Municipal nurseries grow box and similar shrubs in rows and sell them as clipped balls. Shearing by hand is slow, strains the wrists and gives uneven shapes. A joint purchasing body will tender for a wheeled gantry trimmer: pushed by one person, powered by battery, straddling the row and cutting each shrub into a ball where it stands.

It works outdoors in rain, dust, sap and clippings. Nursery mechanics will service it with hand tools and ordinary trade spares. The blades may run only while both of the operator's hands are on the machine, and one emergency stop must cut every drive. Most plants are sold at about 650 mm diameter.

The maker is a metal fabrication and machining shop. It has no press tools or plastics moulds, and two fitters assemble everything.

| Need | Target or limit |
|---|---|
| Yearly volume | 150 |
| Ball diameter | 400 to 800 mm |
| Top of ball above ground | 600 to 740 mm |
| Roundness, from the crown to 60° down the side | within 15 mm |
| Plants standing off the row line | up to 60 mm each way |
| Clear alley beside the finished balls | 500 mm each side |
| Slope across the row | 1 in 10 |
| Green stems | 10 mm |
| Cutting power and supply | 800 W, 48 V |
| Cutting drag about the plant's axis | 15 N m |
| Push on one grip | 150 N |
| Grip height | 0.8 to 1.05 m |
| Work on one charge | 5 h at 50 plants an hour |
| Narrowest gate | 1,250 mm |
| Storage bay | 1,300 mm long, 1,200 mm high |
| Mass with battery | 40.5 kg |

# The design

**What the row asks for**

The alleys fix where the wheels can run. Beside a 400 mm ball the alley lies 200 to 700 mm from the row line, and beside an 800 mm ball 400 to 900 mm. I put the wheels 455 mm out, a track of 910 mm. That is too tight for the largest balls, so each side frame slides out another 85 mm. With 60 mm, an 800 mm ball could stand only 47 mm off the line before the cutter met a rail, 13 mm short of the brief. The bridge rails are 1,050 mm long, which keeps 85 mm of them in each sleeve at full width. Wide, the machine measures about 1,284 mm, 34 mm more than the gate. Narrow, it is 1,114 mm. A track fixed at the wide setting would never pass the gate, so it slides.

The load cases are 150 N on one grip, 15 N m of drag on the cutter, and a kerb stop with the bridge raised. At a ball radius of 334 mm the drag is 15 / 0.334 = 45 N at the blade's tip.

**One flank or two**

A half hoop would finish a ball in half a turn. At 800 mm it needs 1,257 mm of blade, cuts both flanks at once and so doubles the drag to 30 N m, and it doubles the weight of blades and bar. I take a quarter arc from crown to equator and turn it right round. Both its edges have teeth, so it cuts either way.

Five rigid blade sets would cover 400 to 800 mm in steps of 100, but that means five sets to carry and a strip-down at each change. I bend one set instead. Two 1.5 mm blades slide under a 3 mm spring-steel bar, and a curved stay pulls the bar's tip in or out. The bar is rolled for a 668 mm ball, close to the size most plants are sold at. Bending it to 400 mm takes its mean radius from 356 to about 222 mm: 206,000 × 1.5 × (1/222 − 1/356) = 520 N/mm². The stay pulls at one pin, so the bend is uneven, and I estimate a peak of 590 of the steel's 1,400 N/mm². A 6 mm bar would double that and leave little for fatigue. The guides' holes raise the peak further, and I have yet to work out by how much. Ticks on the rear cheek mark the sizes and a clamping lever holds the stay. The 400 mm ball uses the stay's second tip hole.

**Height, slope and plants out of line**

On a 1 in 10 slope the wide track puts one wheel line 108 mm below the other. A single lift with a cross shaft can't level that, so each side has its own 300 mm actuator between two telescopic posts. The inner posts are 35 × 1 mm stainless tube, left bare because paint would scrape off in the guides. Fully raised, 120 mm of post stays inside. About 20 kg rides on the lifts. A 0.5 g stop gives 98 N at 345 mm above the post tops, or 8.5 N m a post and 6 N/mm². The two 750 N actuators have ample force. At 12 mm/s, 200 mm up and down takes 33 s.

The front wheels don't swivel, so the operator can't shove the machine sideways over a crooked plant. A carriage therefore runs along two 32 mm square stainless rails, moved by an actuator of 150 mm stroke. Its anchor also slides, so the stroke can be set 75 mm each way. On the narrow track, two end switches are set by hand to keep the blade off the frames.

**Turning the cutter**

The gearmotor gives 15 N m at 20 r/min, with 30 N m at peak, and the current limit cuts back at 28 N m. It drives a 20 mm C45 spindle through a keyed sleeve. The tip's 45 N acts 640 mm below the lower of two 6004 bearings set 34 mm apart, so each carries about 0.9 kN, well within its static rating of about 5 kN. The weakest section is the upper cross hole: 45 N × 519 mm on about 276 mm³ is 85 N/mm². On a 400 mm ball the drag is 15 / 0.2 = 75 N, but it acts higher, at the ball's equator. That brings about 1.1 kN to each bearing, and 75 N × 357 mm, or 97 N/mm², to the hole. At the 28 N m limit that is 181 N/mm², before twist and the hole's notch, so the spindle's fatigue must be worked out before release.

The cutter's motor turns with the head. A wound-up cable would do if the operator reversed after every plant, but nothing here counts turns, and one forgotten reversal would tear it. A through-bore slip ring, with its two plates and collar, costs 68 mm of height and removes the problem.

**Driving the blades**

The 800 W motor runs at 9,000 r/min. Bevel gears of 14, 26 and 14 teeth carry the drive round the tilt pivot at 1:1, and the motor stands upright or leans 15°. Spur gears of 17 and 73 teeth bring the crank to 2,096 r/min with about 3.3 N m after gear losses. Two opposed eccentrics of 8 mm throw move each blade 16 mm. At mid-stroke each blade gets 3.3 / (2 × 0.008) = 206 N. The blades pass each other by 32 mm a stroke against a tooth pitch of 31.4 mm, so every tooth crosses a whole gap.

**Frames and how things are made**

Each side frame is a 60 × 40 × 1.2 mm rail with a fixed castor in front and a braked, lockable swivel behind. The handle is 30 × 1.2 mm S355 tube. Pushing 150 N at 652 mm above its foot gives 98 N m on 752 mm³, or 130 N/mm². Its 4 mm foot plate is worse off: the studs, 70 mm apart, take 1.4 kN each, 20 mm from the tube, which on 149 mm³ is 188 N/mm².

At 150 machines a year, nearly everything is sawn or laser-cut, folded, then welded or bolted. Frames are S235, coated after welding. Carriage plates, cheeks and the electrical box are 5052 sheet. The gear case and elbow are sand-cast in A356, because their pockets would waste most of a solid block; they need draft, and stock on the milled faces. The spur gears and the cutter's shafts are hobbed or turned from 16MnCr5, hardened and ground. The motor cover and handle plugs are printed in ASA, as there are no moulds. Castors, actuators, motors, slip ring, bearings and switches are bought.

**Power and cables**

The battery holds 48 × 20 = 960 Wh, or 192 W for 5 h. One plant takes about 1.8 Wh of cutting (8 s at 800 W), 1.3 Wh of lifting and 0.2 Wh of turning. At 50 an hour that is 165 W, before converter losses.

The 5.5 kg battery stands in a box on the far rail, where it need not be lifted. The box reaches 17 mm inside the rail; at 40 mm its corner would leave an 800 mm ball only 49 mm on that side. The loom hangs in a loop for the far lift, then bows beside the bridge for carriage and track. A coiled lead serves the near lift. Both grip buttons are in series with the sweep and cutter switches. The stop button drops the contactor that feeds every drive.

**Putting it together**

The near side frame comes first, then the bridge with carriage and anchor already on its rails, then the far side frame and the star knobs. In the head the bolts go in first, and spacers, stay and cutter are threaded onto them. For service, six screws open the gear case, and the cable plugs part at the near lift and the head.

**Check against the brief**

- Ball diameter: met, 400 to 800 mm; above 740 mm only on the wide track, and with the interlock below every size.
- Top of ball: met, 520 to 820 mm on the level and 574 to 766 mm on the full slope.
- Roundness: to be tested. I expect −6 to +12 mm at 400 mm, the worst size.
- Off-line plants: met with both sides slid fully out. The head reaches 38 mm beyond the ball, or 438 mm from its axis at 800 mm. The rails stand 510 mm from the row line and leave it 72 mm each way, and so does the box's corner; that is 12 mm clear with the ball 60 mm off the line. On the narrow track a 668 mm ball has about 53 mm.
- Alleys: met with the castors locked straight; the wide machine reaches 644 mm from the row line, against 700 mm beside a 400 mm ball.
- Slope: met for cutting; with the ball's top at 740 mm the lower side's lift stands at 740 − 520 + 54 = 274 of 300 mm. That leaves 26 mm to raise the cutter between plants, and 80 mm on the level, not the 200 mm I count on. The lifts need a longer stroke, or the head a way past the next plant with less.
- 10 mm stems: to be tested. The gaps are 13 mm wide at the root.
- Power and supply: met, 800 W at 48 V.
- Drag: not shown. The motor's rated 15 N m leaves only its peak for friction in seal and slip ring, so I need its maker's rating for 8 s of cutting in every 72 s.
- Grip push: met, 130 N/mm² in the handle and 188 N/mm² in its foot, both of S355.
- Grip height: met, 941 mm.
- Five hours at 50 plants an hour: to be tested. Lifting and turning leave 31 s a plant for pushing and centring.
- Gate: met, 1,114 mm with both sides slid in and the castors trailing.
- Storage: met, 1,163 mm long and 1,045 mm high.
- Two-hand running, emergency stop and rain: provided for in the circuit, seals and drains; to be tested.
- 150 a year with two fitters: not shown; I have to time the assembly.
- Trade spares: missed for blades, connecting rods, spur gears, cutter shafts and slide pads, which are made to drawing. The buyer has to agree to that, or trade parts must replace them.
- Mass: missed. I estimate 46.5 kg, 6.0 kg over. Two powered lifts, powered centring and the battery are what I traded it for. The three actuators weigh only 3.2 kg together and the five hours need the battery, so I must ask the purchasing body whether it accepts the extra mass.

The other weak spot is the hand-set end switches. Set wrongly for a ball size, they let the blade reach a frame. They must stay at the ends of the stroke, while two switches fixed on the bridge stop the carriage 60 mm either side of the row line, and an interlock must give sweep, cutter and centring current only with both sides slid fully out.

This protection is missing from the model that follows. I still have to work out which switches to use, what trips them, how their leads cross the sliding track, and how the relay board keeps these drives dead if a switch or lead fails. I can't release the machine until that is done, the lifts' stroke, the sweep motor's rating and the fatigue of bar and spindle are settled, the assembly is timed, the tests listed above are passed and the purchasing body has accepted the mass and any spares made to drawing.

design.py (build123d, millimetres) builds the pieces and their assembly, and ends with product, the parts list, where each made piece names the folder of its shop programs. Its other words: bodies: what moves as one, the first standing still; joins: how the copies of a body hold; joints: a tree, each at 0 in the pose drawn; stops: copies that meet at the end of a range; loops: pins that close a linkage; couples: gears, screws, belts and cables; rolls: how it runs on the floor; cables: drawn only; order: each copy with the way it comes from, and how far; show: about six seconds of the product at work; along: threaded on before the wire is fixed; yearly: how many are made in a year; spec: the ratings, loads, sizes and flows of such a product; drives: what moves each axis; tools: tool points with their payload. Part 1 of 5:

FILE: design.py
"""Wheeled gantry trimmer that cuts nursery shrubs into balls. x: along the row, toward the handles; y: across it; z: up."""

import math

from build123d import *


# Side frames
TRACK, TRACK_OUT = 910, 85
RAIL_FRONT, RAIL_REAR, RAIL_TOP = -515, 525, 285
RAIL_W, RAIL_H, RAIL_WALL, RAIL_R = 60, 40, 1.2, 3
RAIL_UNDER = RAIL_TOP - RAIL_H
CAP_T, CRUSH_D, CRUSH_WALL = 1.5, 12, 1.2
LEAD_HOLE, LEAD_WAY, LEAD_EXITS = 10, 16, ((27, 0), (345, -19))  # the grip buttons' leads run inside handles and rails, and leave the near and the far rail here
TUBE_R = 2  # corner of the square tubes
CLEAR = {3: 3.4, 4: 4.5, 5: 5.5, 6: 6.6, 8: 9, 10: 10.5, 12: 12.2}  # clearance holes
LEAD_IN, SMALL_LEAD_IN = 0.5, 0.3

# Wheels and castors
WHEEL_D, WHEEL_W, RIM_D, HUB_W = 200, 50, 127, 44
AXLE_D, AXLE_Z, FRONT_X, SWIVEL_X, TRAIL = 12, WHEEL_D / 2, -443, 464, 56
SWIVEL_POSE = (-42, -22)
AXLE_SPACER_D, HUB_SPACER = 16, 24
FORK_GAP, FORK_T, CROWN_Z = 56, 3, 234
CASTOR_L, CASTOR_W, CASTOR_T, RACE_D, KING_PIN_D = 122, 94, 4, 50, 14
LOCK_R, LOCK_PLATE_R, LOCK_PLATE_T, LOCK_SPAN = 78, 88, 3, 45
LOCK_ARM_W, LOCK_WINDOW_R, LOCK_WINDOW_W, LOCK_WINDOW_SPAN = 24, 54, 28, 30
LOCK_LUG_W, LOCK_LUG_T, LOCK_LUG_TOP = 26, 10, 255
PEDAL_HINGE, PEDAL_W, PEDAL_T, PEDAL_PIN, PEDAL_TRAVEL = (32, 118), 40, 2, 5, 7  # tread brake of the rear wheels, from their axle
PEDAL_TREAD = [(-22, 113), (-58, 99), (-86, 93)]  # it stands 50 behind the swivel lock when the wheel trails
LOCK_PLUNGER = dict(d=10, pin=5, thread=17, flats=13, hexagon_h=6, knob=21, high=20)

# Handles
HANDLE_X, HANDLE_D, HANDLE_WALL, HANDLE_R = 465, 30, 1.2, 90
HANDLE_RISE, HANDLE_LEAN, HANDLE_SLANT, HANDLE_GRIP = 410, 20, 135, 92
HANDLE_FOOT_L, HANDLE_FOOT_W, HANDLE_FOOT_T, HANDLE_STUDS = 112, 56, 4, 70
PLUG_H, PLUG_L = 3, 12
BUTTON_D, BUTTON_HEAD, BUTTON_CAP, BUTTON_SUNK, BUTTON_PANEL = 16, 18, 12, 2.5, 3  # hold-to-run button, sunk in each handle's plug

# Columns
FOOT_L, FOOT_W, FOOT_T, FOOT_BOLTS, FOOT_DRAIN = 244, 56, 3, 210, 32
FOOT_TOP = RAIL_TOP + FOOT_T
POST_PITCH, POST, POST_WALL, POST_TOP = 120, 40, 1, 797
COLLAR_L, COLLAR_W, COLLAR_T, COLLAR_Z = 178, 54, 2, 753
INNER, INNER_WALL, INNER_L = 35, 1, 480
SLIDER, SLIDER_H, SLIDER_PLUG, SLIDER_BORE, SLIDER_PIN = 37.2, 20, 32.6, 22, 4
BUSH_L, BUSH_LIP, BUSH_BORE = 30, 1.5, 35.6
LUG_W, LUG_T, LUG_GAP, LUG_RISE, PIN_D, PIN_HOLE = 20, 3, 15, 13, 6, 6.4
LUG_TOE = 12  # the lugs on arch and anchor run out as ribs
LIFT_STROKE = 300

# Linear actuators
EYE_T, ROD_D, ACTUATOR_TUBE, ACTUATOR_OFFSET, ACTUATOR_MOTOR_D, ACTUATOR_CAN = 14, 20, 34, 38, 38, 76
GEARBOX_FROM, GEARBOX_TO, WIPER_L, ROD_OUT = 12, 40, 12, 20

# Bridge
BRIDGE_PITCH, BRIDGE_HALF, BRIDGE_TOP = 190, 555, 857
SLEEVE, SLEEVE_WALL, SLEEVE_L, KNOB_FROM_END = 35, 1.2, 200, 32
SLEEVE_Z = BRIDGE_TOP - SLEEVE / 2
BEAM, BEAM_WALL, BEAM_L = 32, 1, 1050
BEAM_TOP = BRIDGE_TOP - SLEEVE_WALL
BEAM_UNDER = BEAM_TOP - BEAM
ARCH_L, ARCH_W, ARCH_H, ARCH_T, ARCH_END = 224, 82, 36, 1.5, 5
BOSS_D, BOSS_WALL, BOSS_H, KNOB_D, KNOB_H, KNOB_STUD = 12, 2.5, 16, 25, 16, 30
KNOB_Y = BRIDGE_HALF - SLEEVE_L + KNOB_FROM_END
RAIL_NUT_L, RAIL_NUT_W, RAIL_NUT_T = 28, 22, 4
CLIP_X, CLIP_W, CLIP_GRIP, CLIP_WALL, CLIP_EYE = 10, 8, 6, 1.2, 11.5  # edge clips for the cables
CLIP_RISE = CLIP_EYE / 2 + 1.5 * CLIP_WALL
LIFT_CLOSED = 570
LIFT_PIN_Z = (FOOT_TOP + LUG_RISE, FOOT_TOP + LUG_RISE + LIFT_CLOSED)

# Centring
ANCHOR_Y, ANCHOR_L, ANCHOR_T, ANCHOR_SPAN, TONGUE_W, TONGUE_PAST = 258, 50, 3, 168, 50, 14
SHIFT_Z, SHIFT_REAR_Y, SHIFT_CLOSED, SHIFT_STROKE = 895, 324, 237, 150
AXIS_Y = -22  # the sweep axis as the carriage stands
CLEVIS_Y, CLEVIS_W, CLEVIS_T, CLEVIS_FOOT, CLEVIS_BOLT_X, CLEVIS_BOLTS = 84, 36, 3, 24, 21, 24
SHIFT_OUT = SHIFT_REAR_Y - AXIS_Y - CLEVIS_Y - SHIFT_CLOSED
SHIFT_LIMITS, END_SWITCH = (0, 35), (6, 10, 22)  # the rod's travel between its sliding end switches, as they are set for this ball and track
ANCHOR_TRAVEL = BRIDGE_HALF - SLEEVE_L - ANCHOR_Y - ANCHOR_L / 2

# Carriage
DECK_L, DECK_W, DECK_T, DECK_R, DECK_LIP, DECK_LIP_L = 276, 220, 3, 14, 16, 220
PAD_T, PAD_W, PAD_PLAY = 3, 24, 0.7
ROLLER_D, ROLLER_BORE, ROLLER_L, ROLLER_PITCH, ROLLER_SLEEVE_D = 22, 14, 32, 174, 13.94
ROLLER_X = BRIDGE_PITCH / 2 + BEAM / 2 + ROLLER_D / 2 + 0.5
DECK_GAP = BEAM + 2 * PAD_T + PAD_PLAY
DECK = BEAM_TOP + PAD_T + DECK_T  # top of the top plate
DECK_UNDER = DECK - 2 * DECK_T - DECK_GAP
ROLLERS = [(x * ROLLER_X, y * ROLLER_PITCH / 2) for x in (-1, 1) for y in (-1, 1)]
CLEVIS_HOLES = [(x * CLEVIS_BOLT_X, CLEVIS_Y + y * CLEVIS_BOLTS / 2) for x in (-1, 1) for y in (-1, 1)]
DECK_CABLE, GROMMET_HOLE = (48, 72), 20
DECK_WINDOW, DECK_WINDOW_Y = (60, 48), 68

# Sweep drive; heights from the top of the top plate
BEARINGS = {"688": (8, 16, 5), "6800": (10, 19, 5), "6000": (10, 26, 8), "6901": (12, 24, 6), "6201": (12, 32, 10), "6004": (20, 42, 12)}  # ISO 15: bore, outside, width
STOOL_D, STOOL_H, STOOL_PCD, BARREL_D, BARREL_L = 66, 25, 58, 48, 78
SPINDLE_D, SPINDLE_BORE, SPINDLE_RING = BEARINGS["6004"]
SPINDLE_BEARINGS, SEAT, TIGHT = (-69, -35), 0.01, 0.01  # bearing seats are k6 on shafts and M7 in housings
SPINDLE_SHOULDER = SPINDLE_BEARINGS[1] + SPINDLE_RING
SPINDLE_COLLAR, SPINDLE_TAIL, SPINDLE_END, STUB_D, STUB_L = 25, 19.9, -253, 15, 22
SEAL_D, SEAL_W, CIRCLIP_GROOVE, CIRCLIP_SLOT, CIRCLIP_T = 35, 7, 44.5, 1.85, 1.75  # DIN 3760 and DIN 472
KEY_W, KEY_L, KEY_SUNK, KEY_HUB = 5, 16, 3, 2.3  # DIN 6885
KEY_Z = (SPINDLE_SHOULDER + STUB_L / 2, STUB_L / 2)
COUPLING_D, COUPLING_L = 25, 45
SWEEP_MOTOR_D, SWEEP_FLANGE, SWEEP_GEARBOX_L, SWEEP_CAN_L = 70, 78, 44, 70
STOOL_HOLES = [(x * STOOL_PCD / 8**0.5, y * STOOL_PCD / 8**0.5) for x in (-1, 1) for y in (-1, 1)]
CAGE_L, CAGE_W, CAGE_T, CAGE_HOLE, CAGE_DROP, SPACER_D, SPACER_WALL = 152, 120, 3, 62, 37, 10, 1.5
CAGE_BOLTS = [(x * 68, y * 51) for x in (-1, 1) for y in (-1, 1)]
SLIP_D, SLIP_H, SLIP_ROTOR_D, SLIP_COLLAR, SLIP_SCREW_Z = 119, 52, 44, 13, -8
SLIP_PAD_T, SLIP_PAD_FITTED = 3, 2
SLIP_ARM_W, SLIP_ARM_T, SLIP_ARM_Z = 20, 2, 40
STATOR_H = SLIP_H - SLIP_PAD_FITTED
SLIP_Z = DECK_UNDER - CAGE_DROP - CAGE_T - SLIP_H

# Cutter head; y from the sweep axis, z from the floor
HANGER_W, HANGER_T, HANGER_WALL, HANGER_Z, HANGER_L, HANGER_BOLT_Z = 45, 25, 2.5, 606, 102, 677
CHEEK_T, CHEEK_GAP, CHEEK_SPACER_D, CHEEK_SPACER_BORE = 3, 30, 14, 8.5
CHEEK_X = HANGER_T / 2
BLADE_X = CHEEK_X + CHEEK_T + CHEEK_GAP / 2
CHEEK_BACK = CHEEK_X + 2 * CHEEK_T + CHEEK_GAP
CHEEK_CORNERS = [(232, 514), (46, 533), (8, 542), (-42, 586), (-42, 602), (-26, 692), (24, 692), (44, 668), (146, 618), (232, 598)]
CHEEK_TIES = [(-2, 563), (60, 645), (159, 570)]

# Blades; angles from the crown of the arc toward the tip
ARC_Y, ARC_Z, ARC_R = 19, 167, 353
BLADE_T, BLADE_GAP, SPINE_W, TEETH_W, BLADE_TIP = 1.5, 0.03, 22, 64, 91.5
TOOTH_STEP, FIRST_TOOTH, TEETH = 5.1, 0, 18  # the inner edge's second gap lies on the sweep axis, and closes the ball's crown
GULLET_ROOT, GULLET_MOUTH, BEVEL, LAND, RUN_OUT = 13, 24, 45, 0.4, 1
BOLTED_GUIDES, STAY_GUIDE = (3, 28.5, 54, 78, 84.5), 3
TAPPED_GUIDES = tuple((a + b) / 2 for a, b in zip(BOLTED_GUIDES, BOLTED_GUIDES[1 : STAY_GUIDE + 1]))  # screwed into the bar from below
GUIDES = BOLTED_GUIDES + TAPPED_GUIDES
SHOE_L, SHOE_W = 20, 12
GUIDE_D, GUIDE_BORE, GUIDE_L, SLOT_W, SLOT_L = 8, 5.2, 3.2, 8.4, 35  # the slots take the stroke, and the slip of the bent blades
BAR_R, BAR_T, BAR_FROM, BAR_TO, BAR_SCREWS = ARC_R + BLADE_T + 0.1, 3, -4, 88, (-2.8, -0.6)
BAR_ROOT_W, BAR_TAPER = 30, (5, 9)
BLOCK_Y, BLOCK_TOP, BLOCK_SCREWS = (15, 43), 570, [(29, 548), (29, 562)]
BALL_D, BALL_CAP, STUD_SHANK, STUD_HEAD, STUD_FLANGE, STUD_FLANGE_T, ROOT_PAST = 9, 1, 6, 7.6, 12, 1, 8
STUD_NECK, STUD_FILLET = 8, 0.5  # the neck lets the ball tilt in the rod's eye
STAY, STAY_WALL, STAY_R, STAY_Y, STAY_Z, STAY_OVER = 15, 1.5, 400, 18, 221, 1.7
STAY_TAIL, STAY_SWING, STAY_BUSH_D, STAY_FLANGE, STAY_SLOT = 6, (-9, 22), 11, 20, 8.6
STAY_KNEE, STAY_END_R, STAY_END_OVER, STAY_STEP = 60, 250, 2.75, 2.75  # from its knee on it curves in toward the bar
DOUBLER_W, DOUBLER_T, DOUBLER_PAST = 22, 3, 10
BALL_SWINGS = {800: -7.9, 700: -1.9, 600: 4, 500: 11, 400: 20.1}  # the stay's swing for each size of ball
TICK_SPAN, TICK_W, TICK_DEPTH = (6, 7.5), 0.2, 0.3
TIP_T, TIP_W, TIP_BUSH_D = 3, 22, 8
TIP_BUSH_L = (CHEEK_GAP + STAY) / 2 + 0.2

# Gear case; its frame lies on the crank axis, in the blades' shear plane, with y toward the pivot
CASE_TILT, CASE_ARC = 6, (-100, -352.2)
MODULE, PINION_TEETH, GEAR_TEETH, GEAR_W, BACKLASH = 1, 17, 73, 7, 0.08
PINION_Y = MODULE * (PINION_TEETH + GEAR_TEETH) / 2
THROW, ECCENTRIC_D, ROD_L, ROD_T, ROD_W, BIG_END, SMALL_END, ROD_PLAY = 8, 32, 78, 4, 10, 42, 15, 0.06
ROD_Z, ROOM, CRANK_HUB, CRANK_PIN_L = 3.7, 8, 12.5, 24
BALL_RISE = ROD_Z + ROD_T / 2  # each stud's ball lies in the middle of its rod's eye
GASKET_T, GASKET_FITTED, END_FLOAT, ROOF, PLINTH, CASE_DRAFT = 0.5, 0.4, 0.2, 12, 0.5, 2
CASE_FACE, CRANK_HALF = GASKET_FITTED - ROOM, ROOM - END_FLOAT / 2
CASE_R, CASE_ROOM_R, NOSE_Y, NOSE_W, TAIL_Y, TAIL_W, CHANNEL_W, CASE_LUG_R = 43, 39, -110, 46, 73, 38, 25, 6.5
CASE_SCREWS = [(s * x, y) for x, y in ((36.5, 25.5), (24, -50), (19, -88)) for s in (-1, 1)]
CASE_DOWELS, DOWEL_D = [(-18, -68), (12, 61)], 4
FELT_Y, FELT_T, FELT_W, FELT_Z = -102.5, 6, 32, 0.8
ROOT_PIN_Y, ROOT_PIN_D, ROOT_PIN_L, ROOT_PIN_PLAY = -96.3, 4, 40, 0.06  # two hardened pins across the case guide the blades' roots
COVER_T, COVER_RIM, COVER_BOSS_W, RING_RELIEF = 8, 3.5, 26, 0.7
NIPPLE_Y = PINION_Y / 2
PIVOT_RISE, TOWER_R, EAR, EAR_R, SPINE_FOOT = 53, 25, (-6, 34), 11, -42
BEVEL_MODULE, BEVEL_PINION, BEVEL_WHEEL, BEVEL_FACE, BEVEL_BORE = 1.25, 14, 26, 5.5, 8
BEVEL_SEAT, BEVEL_NOSE, BEVEL_PIN_AT, BEVEL_PIN_D, BEVEL_WAY = 24, 12, 20.8, 2.5, 21  # from the cone's apex
CAVITY_D, CAVITY_FLOOR, SPIGOT_D, SPIGOT_L, IDLER_FACE, PIVOT_D, PIVOT_L = 38, 11, 44, 6, 7, 8, 80

# Elbow and cutter motor; their frame lies where the neck's axis meets the pivot's
NECK_X, NECK_D, NECK_TOP, ELBOW_R, ELBOW_FLANGE_R, ELBOW_FLANGE_T = -12.5, 35, 95, 24, 29, 6
ELBOW_FACE = CHEEK_X - NECK_X
ELBOW_NOSE = ELBOW_FACE + CHEEK_T + CHEEK_GAP - PIVOT_L + END_FLOAT
NECK_BOSSES, NECK_BOSS_D, NECK_BOSS_X, DOG_HOLE = (17, 67, 85), 12, -22, 5.3
INDEX_R, INDEX_LUG_R, INDEX_STEP, TILT_RANGE, INDEX_HOLE, STOP_R, STOP_D, STOP_L = 33, 7.5, 15, 15, 4.5, 35, 8, 10
INDEX_HOLES = [k * INDEX_STEP for k in (0, 1, 5, 6, 7)]  # the stop post leaves the first two in use: tilted further, the motor would sweep into the box
TILT_PLUNGER = dict(d=8, pin=4, thread=15, flats=10, hexagon_h=5, knob=18, high=17)
INDEX_SEAT = ELBOW_FACE - TILT_PLUNGER["thread"] - 1.2
STOP_LEAD = math.degrees(math.asin((INDEX_LUG_R + STOP_D / 2) / STOP_R))
MOUNT_TUBE, MOUNT_BORE, MOUNT_D, MOUNT_FLANGE_D, MOUNT_FLANGE_T, MOUNT_PCD, TRAY_Z = 26, 18, 33, 56, 5, 44, 126
MOUNT_FOOT = BEVEL_SEAT + 2 * BEARINGS["6000"][2]
MOUNT_HOLES = [(x * MOUNT_PCD / 8**0.5, y * MOUNT_PCD / 8**0.5) for x in (-1, 1) for y in (-1, 1)]
INPUT_D, INPUT_TOP, SPLINES, SPLINE_D, SPLINE_ROOT, SPLINE_L, SOCKET_L = 14, 118, 9, 8.2, 6.8, 11, 16
CUTTER_MOTOR_D, CUTTER_MOTOR_L, FAN_D, FAN_H, FAN_GAP, FAN_BORE = 63, 82, 68, 9, 1, 8
HOOD_R, HOOD_BACK, HOOD_WALL, HOOD_H, HOOD_BAND, HOOD_LIP, HOOD_SCREW_Z, HOOD_SCREWS_Y = 48, 80, 2.5, 98, 20, 0.8, 12, (30, 70)
TRAY_T, TRAY_LIP, TRAY_NOSE, TRAY_CABLE, TRAY_HOLE = 2, 20, 44, (-27, 56), 14
TRAY_VENT, TRAY_VENT_R, TRAY_VENTS = 7, 36.5, (-55, 40)
CONTROLLER_AT, CONTROLLER, CONTROLLER_SCREWS = (12, 56), (48, 30, 72), 32

# Electrical box; its frame lies under the middle of its inner wall
BOX_X, BOX_Y, BOX_L, BOX_W, BOX_H, BOX_T, BOX_FLOOR_T, BOX_RETURN = 250, 408, 256, 100, 515, 1.2, 2, 17
BOX_BOLTS, LID_LIP, LID_PLAY, LATCH_Z, KEEPER_Z = 216, 22, 2, 455, 502
SEAL_T, SEAL_FITTED, LID_SEAL_W, DOOR_SEAL_W = 3, 2, 10, 15
BOX_BACK = BOX_W - BOX_T - SEAL_FITTED  # the face that the door's seal lies on
DRAIN_D, DRAINS = 5, [(s * 110, 8) for s in (-1, 1)]  # clear of the rail below
DOOR_SCREWS = [(x * (BOX_L / 2 - 10), z) for x in (-1, 1) for z in (30, 250, 470)]
STANDOFF_L, STANDOFF_D, CLINCH_HOLE, RIVET_HOLE = 10, 6, 5.4, 3.3
STANDOFF_H = BOX_T + STANDOFF_L
BATTERY, STRAP_T, STRAP_W, STRAP_Z, STRAP_SCREWS = (170, 78, 240), 2, 20, (60, 190), 198
FOAM_T, FOAM_FITTED = 4, 2.8
BOARD_L, BOARD_W, BOARD_T, BOARD_AT, BOARD_EDGE = 170, 136, 1.6, (-20, 436), 6
BOARD_HOLES = [(x * (BOARD_L / 2 - BOARD_EDGE), y * (BOARD_W / 2 - BOARD_EDGE)) for x in (-1, 0, 1) for y in (-1, 1)]
TERMINALS = {name: (26 * k - 66, 60) for k, name in enumerate(("supply", "near lift", "far lift", "centring", "sweep"))}  # on the board
SWITCHES = ("centring", "far lift", "near lift", "both lifts", "sweep", "cutter")
HEADERS = {name: (x, -61) for name, x in zip((*SWITCHES, "speed"), (-62, -46, -30, -14, 18, 34, 56))} | {name: (77, 14 * k - 44) for k, name in enumerate(("near grip", "far grip", "run"))}
GEAR_AT, GEAR_SCREWS = {"converter": (-55, 308), "contactor": (35, 325), "fuse": (35, 285)}, {"converter": 86, "contactor": 56, "fuse": 56}
PANEL = {"isolator": [(50, 235)], "socket": [(50, 150)], "fuse": [(50, 115)], "gland": [(62, 400), (62, 70)]}  # on the rear wall
DESK = {"toggle": [(28 * k - 100, 62) for k in range(len(SWITCHES))], "speed": [(12, 26)], "stop": [(98, 58)]}  # on the lid, ahead of the far grip
PANEL_THREAD = {"stop": 22, "toggle": 12, "speed": 7, "isolator": 19, "socket": 16, "fuse": 12, "gland": 20}


def sin(angle):
    return math.sin(math.radians(angle))


def cos(angle):
    return math.cos(math.radians(angle))


def swung(point, angle, about=(0, 0)):
    """A point (y, z), turned about x and laid off from another."""
    return about[0] + point[0] * cos(angle) - point[1] * sin(angle), about[1] + point[0] * sin(angle) + point[1] * cos(angle)


CRANK = swung((-CASE_ARC[0], -CASE_ARC[1]), -CASE_TILT, (ARC_Y, ARC_Z))
PIVOT = swung((PINION_Y, PIVOT_RISE), -CASE_TILT, CRANK)
EAR_BOLT = swung(EAR, -CASE_TILT, CRANK)
STAY_HOLES = [math.degrees(math.asin(STAY_Y / STAY_R)) - a for a in (0, STAY_TAIL)]
STAY_BOLTS = [swung((0, STAY_R), a, (STAY_Y, STAY_Z)) for a in STAY_HOLES]  # its pivot and its lock
STAY_END = swung((0, STAY_R - STAY_END_R), STAY_KNEE, (STAY_Y, STAY_Z))  # centre of the stay's second arc
STAY_SEEN = swung((STAY_END[0] - ARC_Y, STAY_END[1] - ARC_Z), -GUIDES[STAY_GUIDE])
TIP_R = STAY_SEEN[1] + math.sqrt(STAY_END_R**2 - STAY_SEEN[0] ** 2)
TIP_BOLT = swung((0, TIP_R), GUIDES[STAY_GUIDE], (ARC_Y, ARC_Z))
STAY_TIP = math.degrees(math.atan2(STAY_END[0] - TIP_BOLT[0], TIP_BOLT[1] - STAY_END[1]))
STAY_TIPS = (STAY_TIP - STAY_STEP, STAY_TIP)
STOPS = [swung((0, -STOP_R), a, PIVOT) for a in (STOP_LEAD, -TILT_RANGE - STOP_LEAD)]
HALF_STROKE = math.degrees(THROW / ARC_R)
ROOT_PIN_Z = [CASE_ARC[1] + math.sqrt((ARC_R + way * (BLADE_GAP + BLADE_T + ROOT_PIN_PLAY + ROOT_PIN_D / 2)) ** 2 - (ROOT_PIN_Y - CASE_ARC[0]) ** 2) for way in (1, -1)]


def stud_angle(way):
    """Where the drive stud of the upper (1) or lower (-1) blade stands at dead centre."""
    return math.degrees(math.asin((CASE_ARC[0] + ROD_L + way * THROW) / (ARC_R + way * BALL_RISE))) - CASE_TILT


UP, DOWN = (Align.CENTER, Align.CENTER, Align.MIN), (Align.CENTER, Align.CENTER, Align.MAX)
CUT, COMMON = Mode.SUBTRACT, Mode.INTERSECT
TO_X, TO_MINUS_X, TO_Y, TO_MINUS_Y, FLIP = Rot(0, 90, 0), Rot(0, -90, 0), Rot(-90, 0, 0), Rot(90, 0, 0), Rot(180, 0, 0)  # where +z goes
ON_YZ = Location(Plane.YZ)


# Sketches that several pieces share
def outline(points, plane=Plane.XY):
    with BuildSketch(plane) as sketch:
        with BuildLine():
            Polyline(*points, close=True)
        make_face()
    return sketch.sketch


def steps(*runs, edge=LEAD_IN, bore=0):
    """Half section of a turned piece: runs of (diameter, from, to) along z, with chamfered ends and lead-ins."""
    points = []
    for k, (d, low, high) in enumerate(runs):
        below, above = (runs[k - 1][0] if k else 0), (runs[k + 1][0] if k + 1 < len(runs) else 0)
        lead = [min(edge, (d - other) / 4) if other < d else 0 for other in (below, above)]
        points += [(d / 2 - lead[0], low), (d / 2, low + lead[0])] if lead[0] else [(d / 2, low)]
        points += [(d / 2, high - lead[1]), (d / 2 - lead[1], high)] if lead[1] else [(d / 2, high)]
    low, high, r = runs[0][1], runs[-1][2], bore / 2
    inside = [(r + edge, high), (r, high - edge), (r, low + edge), (r + edge, low)] if bore and edge else [(r, high), (r, low)]
    return outline(points + inside, Plane.XZ)


def lead_in(d, size=LEAD_IN):
    """What a chamfer takes from the mouth of a bore that runs along z from the origin."""
    with BuildPart() as cone:
        Cone(d / 2 + size, d / 2 - 0.1, size + 0.1, align=UP)
    return cone.part


def tube(w, h, wall, r=TUBE_R, plane=Plane.XY):
    with BuildSketch(plane) as sketch:
        RectangleRounded(w, h, r)
        RectangleRounded(w - 2 * wall, h - 2 * wall, r - wall, mode=CUT)
    return sketch.sketch


def folded(points, t, plane):
    """Section of a sheet whose middle runs through the points, bent at an inside radius of one thickness."""
    with BuildSketch(plane) as sketch:
        with BuildLine():
            FilletPolyline(*points, radius=1.5 * t)
        trace(line_width=t)
    return sketch.sketch


def sector(inner, outer, start, end, plane=Plane.YZ):
    """Part of a ring about x, between two angles from its crown."""
    with BuildSketch(plane) as sketch:
        with BuildLine():
            arcs = [CenterArc((0, 0), r, 90 + start, end - start) for r in (inner, outer)]
            Line(arcs[0] @ 0, arcs[1] @ 0)
            Line(arcs[0] @ 1, arcs[1] @ 1)
        make_face()
    return sketch.sketch


def flank(module, teeth, backlash, count=5):
    """Radius and half angle of a 20 degree involute tooth, from root to tip."""
    pitch = module * teeth / 2
    base, root = pitch * cos(20), pitch - 1.25 * module
    roll = lambda r: math.sqrt(max(r * r / base**2 - 1, 0)) - math.acos(min(base / r, 1))
    half = lambda r: math.degrees((math.pi * module / 2 - backlash) / (2 * pitch) + roll(pitch) - roll(r))
    start = max(base, root)
    radii = [root] * (root < base) + [start + (pitch + module - start) * k / (count - 1) for k in range(count)]
    return [(r, half(r)) for r in radii]


def spur(teeth, plane):
    """Spur gear with a tooth on +x."""
    side, step = flank(MODULE, teeth, BACKLASH), 360 / teeth
    spot = lambda r, a: (r * cos(a), r * sin(a))
    rise, fall = ([spot(r, s * a) for r, a in side] for s in (-1, 1))
    with BuildLine() as tooth:
        Spline(*rise)
        Line(rise[-1], fall[-1])
        Spline(*fall[::-1])
        Line(fall[0], spot(side[0][0], step - side[0][1]))
    with BuildSketch(plane) as sketch:
        make_face([edge.rotate(Axis.Z, k * step) for k in range(teeth) for edge in tooth.edges()])
    return sketch.sketch


def spline_points(play=0):
    """Nine-tooth spline of a pole trimmer's drive shaft."""
    step = 360 / SPLINES
    tooth = ((SPLINE_ROOT, -0.32), (SPLINE_D, -0.14), (SPLINE_D, 0.14), (SPLINE_ROOT, 0.32))
    return [((d - play) / 2 * cos((k + a) * step), (d - play) / 2 * sin((k + a) * step)) for k in range(SPLINES) for d, a in tooth]


# Side frames
def base_rail(lead_exit, *bolted):
    """A base rail, with a pair of holes for crush tubes at each (middle, spacing), and two in its top for the grip button's lead."""
    with BuildPart() as rail:
        extrude(tube(RAIL_W, RAIL_H, RAIL_WALL, RAIL_R, Plane.YZ.offset(RAIL_FRONT + CAP_T)), RAIL_REAR - RAIL_FRONT - 2 * CAP_T, dir=(1, 0, 0))
        for x, apart in (*bolted, (HANDLE_X, HANDLE_STUDS)):  # the handle's studs rise from the castor's plate
            with Locations((x, 0, 0)), GridLocations(apart, 0, 2, 1):
                Hole(CRUSH_D / 2 + 0.1)
        with Locations((HANDLE_X, 0), lead_exit):
            Cylinder(LEAD_HOLE / 2, RAIL_H, align=UP, mode=CUT)
    return rail.part


def make_near_rail():
    return base_rail(LEAD_EXITS[0], (0, FOOT_BOLTS))


def make_far_rail():  # the box is bolted through it
    return base_rail(LEAD_EXITS[1], (0, FOOT_BOLTS), (BOX_X, BOX_BOLTS))


def spacer(d, bore, length, edge=0):
    with BuildPart() as part:
        revolve(steps((d, 0, length), edge=edge, bore=bore), Axis.Z)
    return part.part


def make_crush_tube():  # keeps a bolt from squashing the rail
    return spacer(CRUSH_D, CRUSH_D - 2 * CRUSH_WALL, RAIL_H)


def make_rail_cap():
    with BuildPart() as cap:
        with BuildSketch():
            RectangleRounded(RAIL_H, RAIL_W, RAIL_R)
        extrude(amount=CAP_T)
    return cap.part


def make_lock_lug():
    with BuildPart() as lug:
        with BuildSketch():
            Circle(LOCK_LUG_W / 2)
            Rectangle(SWIVEL_X + LOCK_R - RAIL_REAR, LOCK_LUG_W, align=(Align.MAX, Align.CENTER))
        extrude(amount=LOCK_LUG_T)
        Hole(LOCK_PLUNGER["d"] / 2)
    return lug.part


def make_lock_plate():  # the arm, over the wheel, locks the castor as it trails behind a pushed machine; the fan, when it is drawn backward
    with BuildPart() as plate:
        with BuildSketch() as fan:
            with BuildLine():
                rim = CenterArc((0, 0), LOCK_PLATE_R, -LOCK_SPAN, 2 * LOCK_SPAN)
                back = CenterArc((0, 0), RACE_D / 2 + 13, 110, 140)
                Line(rim @ 1, back @ 0)
                Line(back @ 1, rim @ 0)
            make_face()
            fillet(fan.vertices(), 10)
            with Locations((-LOCK_PLATE_R / 2, 0)):
                RectangleRounded(LOCK_PLATE_R, LOCK_ARM_W, 8)
            with Locations((0, RACE_D / 2)):
                SlotCenterToCenter(RACE_D, RACE_D + 1, rotation=90, mode=CUT)
            with BuildLine(mode=Mode.PRIVATE) as window:
                CenterArc((0, 0), LOCK_WINDOW_R, -LOCK_WINDOW_SPAN, 2 * LOCK_WINDOW_SPAN)
            SlotArc(window.wire(), LOCK_WINDOW_W, mode=CUT)
            with GridLocations(2 * LOCK_R, 0, 2, 1):
                SlotOverall(LOCK_PLUNGER["pin"] + 3, LOCK_PLUNGER["pin"] + 0.6, mode=CUT)
        extrude(amount=LOCK_PLATE_T)
    return plate.part


def handle_path(inward):
    with BuildLine() as path:
        rise = Line((0, 0, 0), (0, 0, HANDLE_RISE))
        kink = TangentArc(rise @ 1, rise @ 1 + Vector(1 - cos(HANDLE_LEAN), 0, sin(HANDLE_LEAN)) * HANDLE_R, tangent=rise % 1)
        slant = Line(kink @ 1, kink @ 1 + (kink % 1) * HANDLE_SLANT)
        bend = TangentArc(slant @ 1, slant @ 1 + (slant % 1 + Vector(0, inward, 0)) * HANDLE_R, tangent=slant % 1)
        Line(bend @ 1, bend @ 1 + (bend % 1) * HANDLE_GRIP)
    return path.wire()


def make_near_handle():
    with BuildPart() as handle:
        with BuildSketch():
            Circle(HANDLE_D / 2)
            Circle(HANDLE_D / 2 - HANDLE_WALL, mode=CUT)
        sweep(path=handle_path(1))
    return handle.part


def make_far_handle():
    with BuildPart() as handle:
        mirror(make_near_handle(), about=Plane.XZ)
    return handle.part


def make_handle_foot():
    with BuildPart() as foot:
        with BuildSketch():
            RectangleRounded(HANDLE_FOOT_L, HANDLE_FOOT_W, 24)
            with GridLocations(HANDLE_STUDS, 0, 2, 1):
                Circle(CLEAR[8] / 2, mode=CUT)
            Circle(LEAD_WAY / 2, mode=CUT)
        extrude(amount=HANDLE_FOOT_T)
    return foot.part


def make_handle_plug():  # the grip button lies sunk in its face, so that only a thumb works it; the button's nut is captive behind
    with BuildPart() as plug:
        revolve(steps((HANDLE_D - 2 * HANDLE_WALL - 0.3, -PLUG_L, 0), (HANDLE_D, 0, PLUG_H), edge=1), Axis.Z)
        with Locations((0, 0, PLUG_H)):
            CounterBoreHole(BUTTON_D / 2 + 0.2, BUTTON_HEAD / 2 + 0.25, BUTTON_SUNK)
        with BuildSketch(Plane.XY.offset(PLUG_H - BUTTON_SUNK - BUTTON_PANEL)):
            RegularPolygon(BUTTON_HEAD / 2 + 0.2, 6, major_radius=False)
        extrude(amount=-PLUG_L, mode=CUT)
    return plug.part


# Columns
def make_column_foot():
    with BuildPart() as foot:
        with BuildSketch():
            RectangleRounded(FOOT_L, FOOT_W, 22)
            with GridLocations(FOOT_BOLTS, 0, 2, 1):
                Circle(CLEAR[8] / 2, mode=CUT)
            with GridLocations(POST_PITCH, 0, 2, 1):
                RectangleRounded(FOOT_DRAIN, FOOT_DRAIN, 5, mode=CUT)  # drains the posts
            with Locations(LEAD_EXITS[0]):
                Circle(LEAD_WAY / 2, mode=CUT)
        extrude(amount=FOOT_T)
    return foot.part


def make_outer_post():
    with BuildPart() as post:
        extrude(tube(POST, POST, POST_WALL), POST_TOP - FOOT_TOP)
    return post.part


def make_collar():
    with BuildPart() as collar:
        with BuildSketch():
            RectangleRounded(COLLAR_L, COLLAR_W, 2)
            with GridLocations(POST_PITCH, 0, 2, 1):
                RectangleRounded(POST + 0.3, POST + 0.3, TUBE_R, mode=CUT)
            RectangleRounded(ACTUATOR_TUBE + 5, ACTUATOR_TUBE + 5, 9, mode=CUT)
        extrude(amount=COLLAR_T)
    return collar.part


def lug(rise, back=LUG_W / 2, ahead=LUG_W / 2):
    """Welded tab for an actuator's pin, with the pin at the origin; its foot reaches so far each way."""
    with BuildPart() as tab:
        with BuildSketch():
            Circle(LUG_W / 2)
            Rectangle(LUG_W, rise, align=(Align.CENTER, Align.MAX))
            with Locations((-back, -rise)):
                Rectangle(back + ahead, LUG_TOE, align=(Align.MIN, Align.MIN))
        extrude(amount=LUG_T)
        Hole(PIN_HOLE / 2)
    return tab.part


def make_foot_lug():
    return lug(LUG_RISE)


def make_arch_lug():
    return lug(LIFT_PIN_Z[1] - BRIDGE_TOP - ARCH_T, *[ARCH_W / 2 - 2 * ARCH_T] * 2)


def make_anchor_lug():
    return lug(SHIFT_Z - BRIDGE_TOP - ANCHOR_T, SHIFT_REAR_Y - ANCHOR_Y + SLEEVE / 2)


def make_inner_post():
    with BuildPart() as post:
        extrude(tube(INNER, INNER, INNER_WALL), INNER_L)
        with Locations(Pos(0, 0, SLIDER_H / 2) * TO_X):
            Hole(SLIDER_PIN / 2)
    return post.part


def make_post_slider():
    with BuildPart() as slider:
        with BuildSketch():
            RectangleRounded(SLIDER, SLIDER, 3)
        extrude(amount=-SLIDER_H)
        with BuildSketch():
            RectangleRounded(SLIDER_PLUG, SLIDER_PLUG, 3)
        extrude(amount=SLIDER_H)
        chamfer(slider.edges().group_by(Axis.Z)[-1] + slider.edges().group_by(Axis.Z)[0], 1)
        Hole(SLIDER_BORE / 2)
        with Locations(Pos(0, 0, SLIDER_H / 2) * TO_X):
            Hole(SLIDER_PIN / 2)
    return slider.part


# Bridge
def sleeve(length, knob_y):
    """Clamp sleeve along y, with the hole for its knob's stud."""
    with BuildPart() as part:
        extrude(tube(SLEEVE, SLEEVE, SLEEVE_WALL, plane=Plane.XZ), length / 2, both=True)
        with Locations((0, knob_y, 0)):
            Cylinder(CLEAR[6] / 2, SLEEVE, align=UP, mode=CUT)
    return part.part


def make_end_sleeve():
    return sleeve(SLEEVE_L, SLEEVE_L / 2 - KNOB_FROM_END)


def make_anchor_sleeve():
    return sleeve(ANCHOR_L, 0)


def make_arch():
    half = (ARCH_W - ARCH_T) / 2
    with BuildPart() as arch:
        extrude(folded([(-half, ARCH_H + 1), (-half, ARCH_T / 2), (half, ARCH_T / 2), (half, ARCH_H + 1)], ARCH_T, Plane.YZ), ARCH_L / 2, both=True)
        with BuildSketch(Plane.XZ):
            with BuildLine():
                crown = ThreePointArc((-ARCH_L / 2, ARCH_END), (0, ARCH_H), (ARCH_L / 2, ARCH_END))
                Polyline(crown @ 1, (ARCH_L / 2, -1), (-ARCH_L / 2, -1), crown @ 0)
            make_face()
        extrude(amount=ARCH_W, both=True, mode=COMMON)
        with BuildSketch():
            RectangleRounded(LUG_GAP, ROD_D + 3, 1)
        extrude(amount=ARCH_T, mode=CUT)
    return arch.part


def make_knob_boss():
    return spacer(BOSS_D, BOSS_D - 2 * BOSS_WALL, BOSS_H)


RAIL_SLOTS = [(-KNOB_Y - TRACK_OUT, TRACK_OUT), (ANCHOR_Y, ANCHOR_TRAVEL), (KNOB_Y, TRACK_OUT)]  # start and travel of each knob's stud


def rail_slots():
    with BuildSketch(Plane.XY.offset(BEAM / 2)) as slots:
        for start, travel in RAIL_SLOTS:
            with Locations((0, start + travel / 2)):
                SlotOverall(travel + 6.2, CLEAR[6], rotation=90)
    return slots.sketch


def make_bridge_rail():  # the knobs' studs run in slots, whose ends stop track and anchor
    with BuildPart() as rail:
        extrude(tube(BEAM, BEAM, BEAM_WALL, plane=Plane.XZ), BEAM_L / 2, both=True)
        extrude(rail_slots(), -2 * BEAM_WALL, mode=CUT)
    return rail.part


def make_rail_nut():  # too long to turn inside the rail; its knob draws the rail's top wall flat against the sleeve's
    with BuildPart() as nut:
        with BuildSketch():
            RectangleRounded(RAIL_NUT_L, RAIL_NUT_W, 1)
            Circle(3, mode=CUT)
        extrude(amount=-RAIL_NUT_T)
    return nut.part


def make_anchor_tube():
    with BuildPart() as cross:
        extrude(tube(SLEEVE, SLEEVE, SLEEVE_WALL, plane=Plane.YZ), (BRIDGE_PITCH - SLEEVE) / 2, both=True)
        Cylinder(2, SLEEVE, align=DOWN, mode=CUT)  # vent
    return cross.part


def make_anchor_plate():
    with BuildPart() as plate:
        with BuildSketch() as tee:
            Rectangle(ANCHOR_SPAN, ANCHOR_L - 6)
            Rectangle(TONGUE_W, SHIFT_REAR_Y - ANCHOR_Y + TONGUE_PAST, align=(Align.CENTER, Align.MIN))
            fillet(tee.vertices(), 5)
        extrude(amount=ANCHOR_T)
    return plate.part


# Carriage
def make_clevis_angle():
    rise, x = SHIFT_Z - DECK, (EYE_T + CLEVIS_T) / 2
    with BuildPart() as angle:
        extrude(folded([(x, rise + 12), (x, CLEVIS_T / 2), (EYE_T / 2 + CLEVIS_FOOT, CLEVIS_T / 2)], CLEVIS_T, Plane.XZ), CLEVIS_W / 2, both=True)
        with BuildSketch(Plane.YZ):
            with BuildLine():
                side = [(-CLEVIS_W / 2, -1), (-CLEVIS_W / 2, rise - 2), (-6, rise + 10)]
                Polyline(*side, *[(-y, z) for y, z in side[::-1]], close=True)
            make_face()
            with Locations((0, rise)):
                Circle(PIN_HOLE / 2, mode=CUT)
        extrude(amount=2 * CLEVIS_FOOT, mode=COMMON)
        with Locations((CLEVIS_BOLT_X, 0, 0)), GridLocations(0, CLEVIS_BOLTS, 1, 2):
            Hole(CLEAR[5] / 2)
    return angle.part


def deck(holes):
    """Carriage plate with two upturned lips and the holes (x, y, diameter)."""
    half = (DECK_W - DECK_T) / 2
    with BuildPart() as plate:
        extrude(folded([(-half, DECK_LIP), (-half, DECK_T / 2), (half, DECK_T / 2), (half, DECK_LIP)], DECK_T, Plane.YZ), DECK_LIP_L / 2, both=True)
        for s in (-1, 1):
            corner = [(s * DECK_LIP_L / 2, 2 * DECK_T), (s * DECK_LIP_L / 2, DECK_LIP), (s * (DECK_LIP_L / 2 - 22), DECK_LIP)]
            extrude(outline(corner, Plane.XZ), DECK_W, both=True, mode=CUT)
        with BuildSketch():
            RectangleRounded(DECK_L, DECK_W - 4 * DECK_T, DECK_R)
        extrude(amount=DECK_T)
        for x, y, d in [(0, 0, BARREL_D + 0.2), *[(x, y, CLEAR[10]) for x, y in ROLLERS], *holes]:
            with Locations((x, y, 0)):
                Cylinder(d / 2, DECK_T, align=UP, mode=CUT)
    return plate.part


def make_top_plate():
    return deck([(*DECK_CABLE, GROMMET_HOLE), *[(*p, CLEAR[4]) for p in STOOL_HOLES], *[(*p, CLEAR[5]) for p in CLEVIS_HOLES]])


def make_bottom_plate():
    with BuildPart() as plate:
        add(deck([(DECK_CABLE[0], -DECK_CABLE[1], GROMMET_HOLE), *[(*p, CLEAR[6]) for p in CAGE_BOLTS]]))
        with BuildSketch(), GridLocations(0, 2 * DECK_WINDOW_Y, 1, 2):
            RectangleRounded(*DECK_WINDOW, 8)  # rain and clippings fall through
        extrude(amount=DECK_T, mode=CUT)
    return plate.part


def make_slide_pad():  # its ears hang on the roller sleeves
    reach = ROLLER_X - BRIDGE_PITCH / 2
    with BuildPart() as pad:
        with BuildSketch() as strip:
            Rectangle(PAD_W, ROLLER_PITCH + ROLLER_D)
            with Locations((reach, 0)), GridLocations(0, ROLLER_PITCH, 1, 2):
                Circle(ROLLER_D / 2)
                Rectangle(reach, ROLLER_D, align=(Align.MAX, Align.CENTER))
                Circle(ROLLER_BORE / 2 + 0.1, mode=CUT)
            fillet(strip.vertices().filter_by(lambda v: v.X < PAD_W / 2 + 0.1), 3)
        extrude(amount=PAD_T)
    return pad.part


def make_roller():
    with BuildPart() as roller:
        revolve(steps((ROLLER_D, 0, ROLLER_L), bore=ROLLER_BORE), Axis.Z)
    return roller.part


def make_roller_sleeve():
    with BuildPart() as part:
        revolve(steps((ROLLER_SLEEVE_D, 0, DECK_GAP), edge=0.3, bore=10.2), Axis.Z)
    return part.part


def make_spindle_housing():
    with BuildPart() as housing:
        revolve(steps((BARREL_D, -BARREL_L, 0), (STOOL_D, 0, STOOL_H)), Axis.Z)
        r, top, seat = (SPINDLE_BORE - TIGHT) / 2, STOOL_H, SPINDLE_BEARINGS[0]
        bore = [(0, top), (r + LEAD_IN, top), (r, top - LEAD_IN), (r, seat), (SEAL_D / 2, seat), (SEAL_D / 2, LEAD_IN - BARREL_L), (SEAL_D / 2 + LEAD_IN, -BARREL_L), (0, -BARREL_L)]
        revolve(outline(bore, Plane.XZ), Axis.Z, mode=CUT)
        with Locations((0, 0, SPINDLE_SHOULDER)):
            Cylinder(CIRCLIP_GROOVE / 2, CIRCLIP_SLOT, align=UP, mode=CUT)
        with Locations(*STOOL_HOLES):
            Cylinder(CLEAR[4] / 2, STOOL_H, align=UP, mode=CUT)
    return housing.part


HANGER_BOLTS = (HANGER_BOLT_Z, STAY_BOLTS[0][1])


def make_spindle():
    low, high = SPINDLE_BEARINGS
    with BuildPart() as spindle:
        runs = (SPINDLE_TAIL, SPINDLE_END, -BARREL_L - 2), (SPINDLE_D + SEAT, -BARREL_L - 2, low + SPINDLE_RING), (SPINDLE_COLLAR, low + SPINDLE_RING, high)
        revolve(steps(*runs, (SPINDLE_D + SEAT, high, SPINDLE_SHOULDER), (STUB_D, SPINDLE_SHOULDER, SPINDLE_SHOULDER + STUB_L)), Axis.Z)
        with BuildSketch(Plane.YZ.offset(STUB_D / 2 - KEY_SUNK)), Locations((0, KEY_Z[0])):
            SlotOverall(KEY_L, KEY_W, rotation=90)
        extrude(amount=KEY_W, mode=CUT)
        with Locations(*[Pos(0, 0, z - DECK) * TO_X for z in HANGER_BOLTS]):
            Hole(4.1)
    return spindle.part


def make_coupling():
    with BuildPart() as coupling:
        revolve(steps((COUPLING_D, 0, COUPLING_L), bore=STUB_D + 0.02), Axis.Z)
        Box(STUB_D / 2 + KEY_HUB, KEY_W, COUPLING_L, align=(Align.MIN, Align.CENTER, Align.MIN), mode=CUT)
    return coupling.part


def make_cage_plate():
    with BuildPart() as plate:
        with BuildSketch():
            RectangleRounded(CAGE_L, CAGE_W, 3)
            Circle(CAGE_HOLE / 2, mode=CUT)
            with Locations(*CAGE_BOLTS):
                Circle(CLEAR[6] / 2, mode=CUT)
        extrude(amount=CAGE_T)
    return plate.part


def make_slip_ring_pad():  # drawn free; it keeps the stator from rattling and lets it follow the spindle
    with BuildPart() as pad:
        with BuildSketch():
            Circle(SLIP_D / 2 - 4)
            Circle(CAGE_HOLE / 2 + 2, mode=CUT)
        extrude(amount=SLIP_PAD_T)
    return pad.part


def make_upper_spacer():
    return spacer(SPACER_D, SPACER_D - 2 * SPACER_WALL, CAGE_DROP)


def make_lower_spacer():
    return spacer(SPACER_D, SPACER_D - 2 * SPACER_WALL, SLIP_H)


# Frame of the cutter head
def make_hanger():
    with BuildPart() as hanger:
        extrude(tube(HANGER_T, HANGER_W, HANGER_WALL, r=3), HANGER_L)
        with Locations(*[Pos(0, 0, z - HANGER_Z) * TO_X for z in HANGER_BOLTS]):
            Hole(4.1)
    return hanger.part


def cheek(holes):
    """Side plate of the head, with the pivot at the origin and the holes (y, z, diameter)."""
    shared = [*[(*p, 8.4) for p in (STAY_BOLTS[0], EAR_BOLT, (0, HANGER_BOLT_Z))], *[(*p, CLEAR[6]) for p in CHEEK_TIES]]
    corners = [(y - PIVOT[0], z - PIVOT[1]) for y, z in CHEEK_CORNERS]
    hinge, tail = Vector(STAY_BOLTS[0]) - Vector(PIVOT), Vector(STAY_BOLTS[1]) - Vector(STAY_BOLTS[0])
    with BuildLine() as swing:
        CenterArc(hinge, tail.length, STAY_SWING[0] + math.degrees(math.atan2(tail.Y, tail.X)), STAY_SWING[1] - STAY_SWING[0])
    with BuildPart() as plate:
        with BuildSketch():
            with BuildLine():
                FilletPolyline(*corners, radius=4)
                RadiusArc(corners[-1], corners[0], math.dist(corners[-1], corners[0]) / 2)
            make_face()
            for y, z, d in shared + holes:
                with Locations((y - PIVOT[0], z - PIVOT[1])):
                    Circle(d / 2, mode=CUT)
            SlotArc(swing.wire(), STAY_SLOT, mode=CUT)  # for the stay's lock
        extrude(amount=CHEEK_T)
    return plate.part


def make_front_cheek():
    index = [(*swung((0, -INDEX_R), -a, PIVOT), INDEX_HOLE) for a in INDEX_HOLES]
    with BuildPart() as plate:
        add(cheek([(*PIVOT, SPIGOT_D + 0.4), *index]))
        with Locations(*[(y - PIVOT[0], z - PIVOT[1], CHEEK_T) for y, z in STOPS]):
            CounterSinkHole(CLEAR[4] / 2, 4.7, CHEEK_T, 90)
    return plate.part


def size_ticks():
    """From the pivot of the tilt: the line of the stay's upper edge at each size of ball."""
    edge = [swung((0, STAY_R + STAY / 2), a, (STAY_Y - STAY_BOLTS[0][0], STAY_Z - STAY_BOLTS[0][1])) for a in TICK_SPAN]
    return [[swung(p, swing, (STAY_BOLTS[0][0] - PIVOT[0], STAY_BOLTS[0][1] - PIVOT[1])) for p in edge] for swing in BALL_SWINGS.values()]


def make_rear_cheek():
    with BuildPart() as plate:
        add(cheek([(*PIVOT, 6.2), *[(*p, CLEAR[6]) for p in BLOCK_SCREWS]]))
        with BuildSketch(Plane.XY.offset(CHEEK_T)):
            for start, end in size_ticks():
                SlotCenterPoint((Vector(start) + Vector(end)) / 2, end, TICK_W)
        extrude(amount=-TICK_DEPTH, mode=CUT)
    return plate.part


def make_cheek_spacer():
    return spacer(CHEEK_SPACER_D, CHEEK_SPACER_BORE, CHEEK_GAP, 0.3)


def make_stay_bush():  # two meet inside the stay, so that the bolt clamps solid
    flange = (CHEEK_GAP - STAY) / 2 - DOUBLER_T
    with BuildPart() as bush:
        revolve(steps((STAY_FLANGE, 0, flange), (STAY_BUSH_D, flange, CHEEK_GAP / 2), edge=0.3, bore=8.2), Axis.Z)
    return bush.part


def on_stay(angle):
    """A place on the stay's middle line, from the centre of its first arc."""
    if angle <= STAY_KNEE:
        return Rot(angle, 0, 0) * Pos(0, 0, STAY_R)
    return Pos(0, STAY_END[0] - STAY_Y, STAY_END[1] - STAY_Z) * Rot(angle, 0, 0) * Pos(0, 0, STAY_END_R)

def make_stay():  # it swings on the lower hanger bolt, and bends bar and blades to the size of the ball
    start, end = STAY_HOLES[-1] - STAY_OVER, STAY_TIP + STAY_END_OVER
    with BuildPart() as stay:
        revolve(tube(STAY, STAY, STAY_WALL, plane=Plane(on_stay(start) * TO_MINUS_Y)), Axis.X, STAY_KNEE - start)
        revolve(tube(STAY, STAY, STAY_WALL, plane=Plane(on_stay(STAY_KNEE) * TO_MINUS_Y)), Axis((0, STAY_END[0] - STAY_Y, STAY_END[1] - STAY_Z), (1, 0, 0)), end - STAY_KNEE)
        for angles, d in ((STAY_HOLES, STAY_BUSH_D), (STAY_TIPS, TIP_BUSH_D)):
            with Locations(*[on_stay(a) * TO_X for a in angles]):
                Cylinder(d / 2 + 0.1, 2 * STAY, mode=CUT)
    return stay.part


def make_stay_doubler():  # one on each side of the stay's root makes good what its two holes take
    hinge, lock = (Vector(p) - Vector(STAY_BOLTS[0]) for p in STAY_BOLTS)
    ahead = hinge - lock.normalized() * DOUBLER_PAST
    with BuildPart() as doubler:
        with BuildSketch():
            SlotCenterPoint((ahead + lock) / 2, lock, DOUBLER_W)
            with Locations(hinge, lock):
                Circle(STAY_BUSH_D / 2 + 0.1, mode=CUT)
        extrude(amount=DOUBLER_T)
    return doubler.part


def make_tip_bracket():
    rise, x = TIP_R - BAR_R - BAR_T, (CHEEK_GAP + TIP_T) / 2
    with BuildPart() as bracket:
        extrude(folded([(-SPINE_W / 2, TIP_T / 2), (x, TIP_T / 2), (x, rise)], TIP_T, Plane.XZ), TIP_W / 2, both=True)
        with Locations(Pos(x, 0, rise) * TO_X):
            Cylinder(TIP_W / 2, TIP_T)
            Cylinder(CLEAR[5] / 2, TIP_T, mode=CUT)
        Hole(CLEAR[5] / 2)
    return bracket.part


def make_tip_bush():  # the stay swings on it
    flange = (CHEEK_GAP - STAY) / 2
    with BuildPart() as bush:
        revolve(steps((CHEEK_SPACER_D, 0, flange), (TIP_BUSH_D, flange, TIP_BUSH_L), edge=0.3, bore=GUIDE_BORE), Axis.Z)
    return bush.part


def make_bar_block():  # about the centre of the arc
    with BuildPart() as block:
        with BuildSketch(Plane.YZ):
            with Locations((BLOCK_Y[0] - ARC_Y, BLOCK_TOP - ARC_Z)):
                Rectangle(BLOCK_Y[1] - BLOCK_Y[0], BLOCK_TOP - ARC_Z - ARC_R, align=(Align.MIN, Align.MAX))
            Circle(BAR_R + BAR_T, mode=CUT)
            with Locations(*[(y - ARC_Y, z - ARC_Z) for y, z in BLOCK_SCREWS]):
                Circle(3, mode=CUT)
        extrude(amount=CHEEK_GAP / 2, both=True)
        with Locations(*[Rot(a, 0, 0) * Pos(0, 0, BAR_R) for a in BAR_SCREWS]):
            Cylinder(2, BAR_T + 13, align=UP, mode=CUT)
    return block.part


def make_backing_bar():  # a leaf spring, wider at its root
    start, end = (-(BAR_R + BAR_T / 2) * sin(a) for a in BAR_TAPER)
    half = [(BAR_ROOT_W / 2, BAR_R), (BAR_ROOT_W / 2, start), (SPINE_W / 2, end), (SPINE_W / 2, -2 * BAR_R)]
    with BuildPart() as bar:
        extrude(sector(BAR_R, BAR_R + BAR_T, BAR_FROM, BAR_TO), BAR_ROOT_W / 2, both=True)
        extrude(outline(half + [(-x, y) for x, y in half[::-1]]), 2 * BAR_R, both=True, mode=COMMON)
        for angles, d in ((BOLTED_GUIDES, CLEAR[5]), (TAPPED_GUIDES, 5)):
            with Locations(*[Rot(a, 0, 0) * Pos(0, 0, BAR_R) for a in angles]):
                Cylinder(d / 2, 3 * BAR_T, mode=CUT)
        with Locations(*[Rot(a, 0, 0) * Pos(0, 0, BAR_R - 0.05) * FLIP for a in BAR_SCREWS]):
            CounterSinkHole(CLEAR[4] / 2, 4.7, 2 * BAR_T, 90)
    return bar.part


def gullets(side):
    """Angles of the gaps on one edge of a blade; the two edges are staggered."""
    return [FIRST_TOOTH + (k - 0.5 + (side > 0) / 2) * TOOTH_STEP for k in range(TEETH + 1 - (side > 0))]


def gullet(side, past=3):
    """A gap's edge in plan, from mouth to mouth."""
    root, mouth = SPINE_W / 2, TEETH_W / 2 + past
    wide = GULLET_MOUTH + past * (GULLET_MOUTH - GULLET_ROOT) / (TEETH_W / 2 - root)
    return [(side * mouth, -wide / 2), (side * root, -GULLET_ROOT / 2), (side * root, GULLET_ROOT / 2), (side * mouth, wide / 2)]


def bevels(way):
    """Each cutting flank: its angle on the arc, the root of its edge, and the ways along the edge, into the tooth and away from the shear face."""
    found = []
    for side in (-1, 1):
        for angles, (root, mouth) in ((gullets(side)[1:], gullet(side)[2:]), (gullets(side)[:-1], gullet(side)[1::-1])):
            along = (Vector(mouth) - Vector(root)).normalized()
            into = Vector(-along.Y, along.X) * math.copysign(1, along.X * root[1])
            found += [(a, *[Rot(a, 0, 0) * Pos(*root, ARC_R + way * (BLADE_GAP + LAND)) * Pos(along * RUN_OUT + v) for v in (Vector(), along, into, Vector(0, 0, way))]) for a in angles]
    return [(a, root.position, *[end.position - root.position for end in ends]) for a, root, *ends in found]


def blade(way):
    """The upper (1) or lower (-1) blade at the end of its stroke; the bevels face away from the other blade."""
    shear, back = ARC_R + way * BLADE_GAP, ARC_R + way * (BLADE_GAP + BLADE_T)
    inner, outer = sorted((shear, back))
    with BuildPart() as strip:
        extrude(sector(inner, outer, stud_angle(way) - math.degrees(ROOT_PAST / ARC_R), BLADE_TIP), SPINE_W / 2, both=True)
        for side in (-1, 1):
            extrude(sector(inner, outer, gullets(side)[0], gullets(side)[-1]), TEETH_W / 2, dir=(side, 0, 0))
            extrude([Rot(a, 0, 0) * Pos(0, 0, ARC_R) * outline(gullet(side)).face() for a in gullets(side)], 2 * BLADE_T, both=True, mode=CUT)
        rise = 1.5 * BLADE_T
        wedges = [Solid.extrude(Face(Wire.make_polygon([root + (into / math.tan(math.radians(BEVEL)) + away) * h for h in (-LAND / 2, rise)] + [root + away * rise - into])), along * TEETH_W / 2) for _, root, along, into, away in bevels(way)]
        add(wedges, mode=CUT)
        with BuildSketch(*[Plane(Rot(a + way * HALF_STROKE, 0, 0) * Pos(0, 0, ARC_R)) for a in GUIDES]):
            SlotOverall(SLOT_L, SLOT_W, rotation=90)
        extrude(amount=2 * BLADE_T, both=True, mode=CUT)
        with Locations(Rot(stud_angle(way), 0, 0) * Pos(0, 0, shear) * Rot(90 + 90 * way, 0, 0)):
            CounterSinkHole(STUD_SHANK / 2, STUD_HEAD / 2 + 0.1, 2 * BLADE_T, 90)
    return strip.part


def make_upper_blade():
    return blade(1)


def make_lower_blade():
    return blade(-1)


def make_blade_bush():
    return spacer(GUIDE_D, GUIDE_BORE, GUIDE_L, 0.2)


def make_blade_washer():  # a shoe of the blades' own hard strip, on which the lower blade slides
    with BuildPart() as shoe:
        with BuildSketch():
            RectangleRounded(SHOE_L, SHOE_W, 3)
            Circle(GUIDE_BORE / 2, mode=CUT)
        extrude(amount=BLADE_T)
    return shoe.part


def stud(riveted):
    """Ball stud from the blade's shear face; its flange lies on the blade, and its soft tail is riveted into the countersink."""
    r, shank, flare, centre, neck = BALL_D / 2, STUD_SHANK / 2, (STUD_HEAD - STUD_SHANK) / 2, BALL_RISE - BLADE_GAP, BLADE_T + STUD_FLANGE_T
    tail = 0.1 - flare**2 * (3 * shank + flare) / (3 * shank**2)
    end = [(shank, 0.1 + flare), (STUD_HEAD / 2, 0.1), (0, 0.1)] if riveted else [(shank, tail), (0, tail)]
    with BuildPart() as part:
        with BuildSketch(Plane.XZ):
            with BuildLine():
                crown, waist = math.sqrt(r * r - BALL_CAP**2), STUD_NECK / 2
                ball = ThreePointArc((crown, centre + BALL_CAP), (r, centre), (waist, centre - math.sqrt(r * r - waist**2)))
                FilletPolyline(ball @ 1, (waist, neck), (STUD_FLANGE / 2, neck), radius=STUD_FILLET)
                Polyline((STUD_FLANGE / 2, neck), (STUD_FLANGE / 2, BLADE_T), (shank, BLADE_T), *end, (0, centre + BALL_CAP), ball @ 0)
            make_face()
        revolve(axis=Axis.Z)
    return part.part


def make_drive_stud():
    return stud(True)


# Cutter drive
def make_connecting_rod():
    with BuildPart() as rod:
        with BuildSketch() as plan:
            Circle(BIG_END / 2)
            Rectangle(ROD_W, ROD_L, align=(Align.CENTER, Align.MAX))
            with Locations((0, -ROD_L)):
                Circle(SMALL_END / 2)
            fillet(plan.vertices().filter_by(lambda v: abs(abs(v.X) - ROD_W / 2) < 0.01), 8)
            Circle((ECCENTRIC_D + ROD_PLAY) / 2, mode=CUT)
            with Locations((0, -ROD_L)):
                Circle((BALL_D + ROD_PLAY) / 2, mode=CUT)
        extrude(amount=ROD_T)
    return rod.part
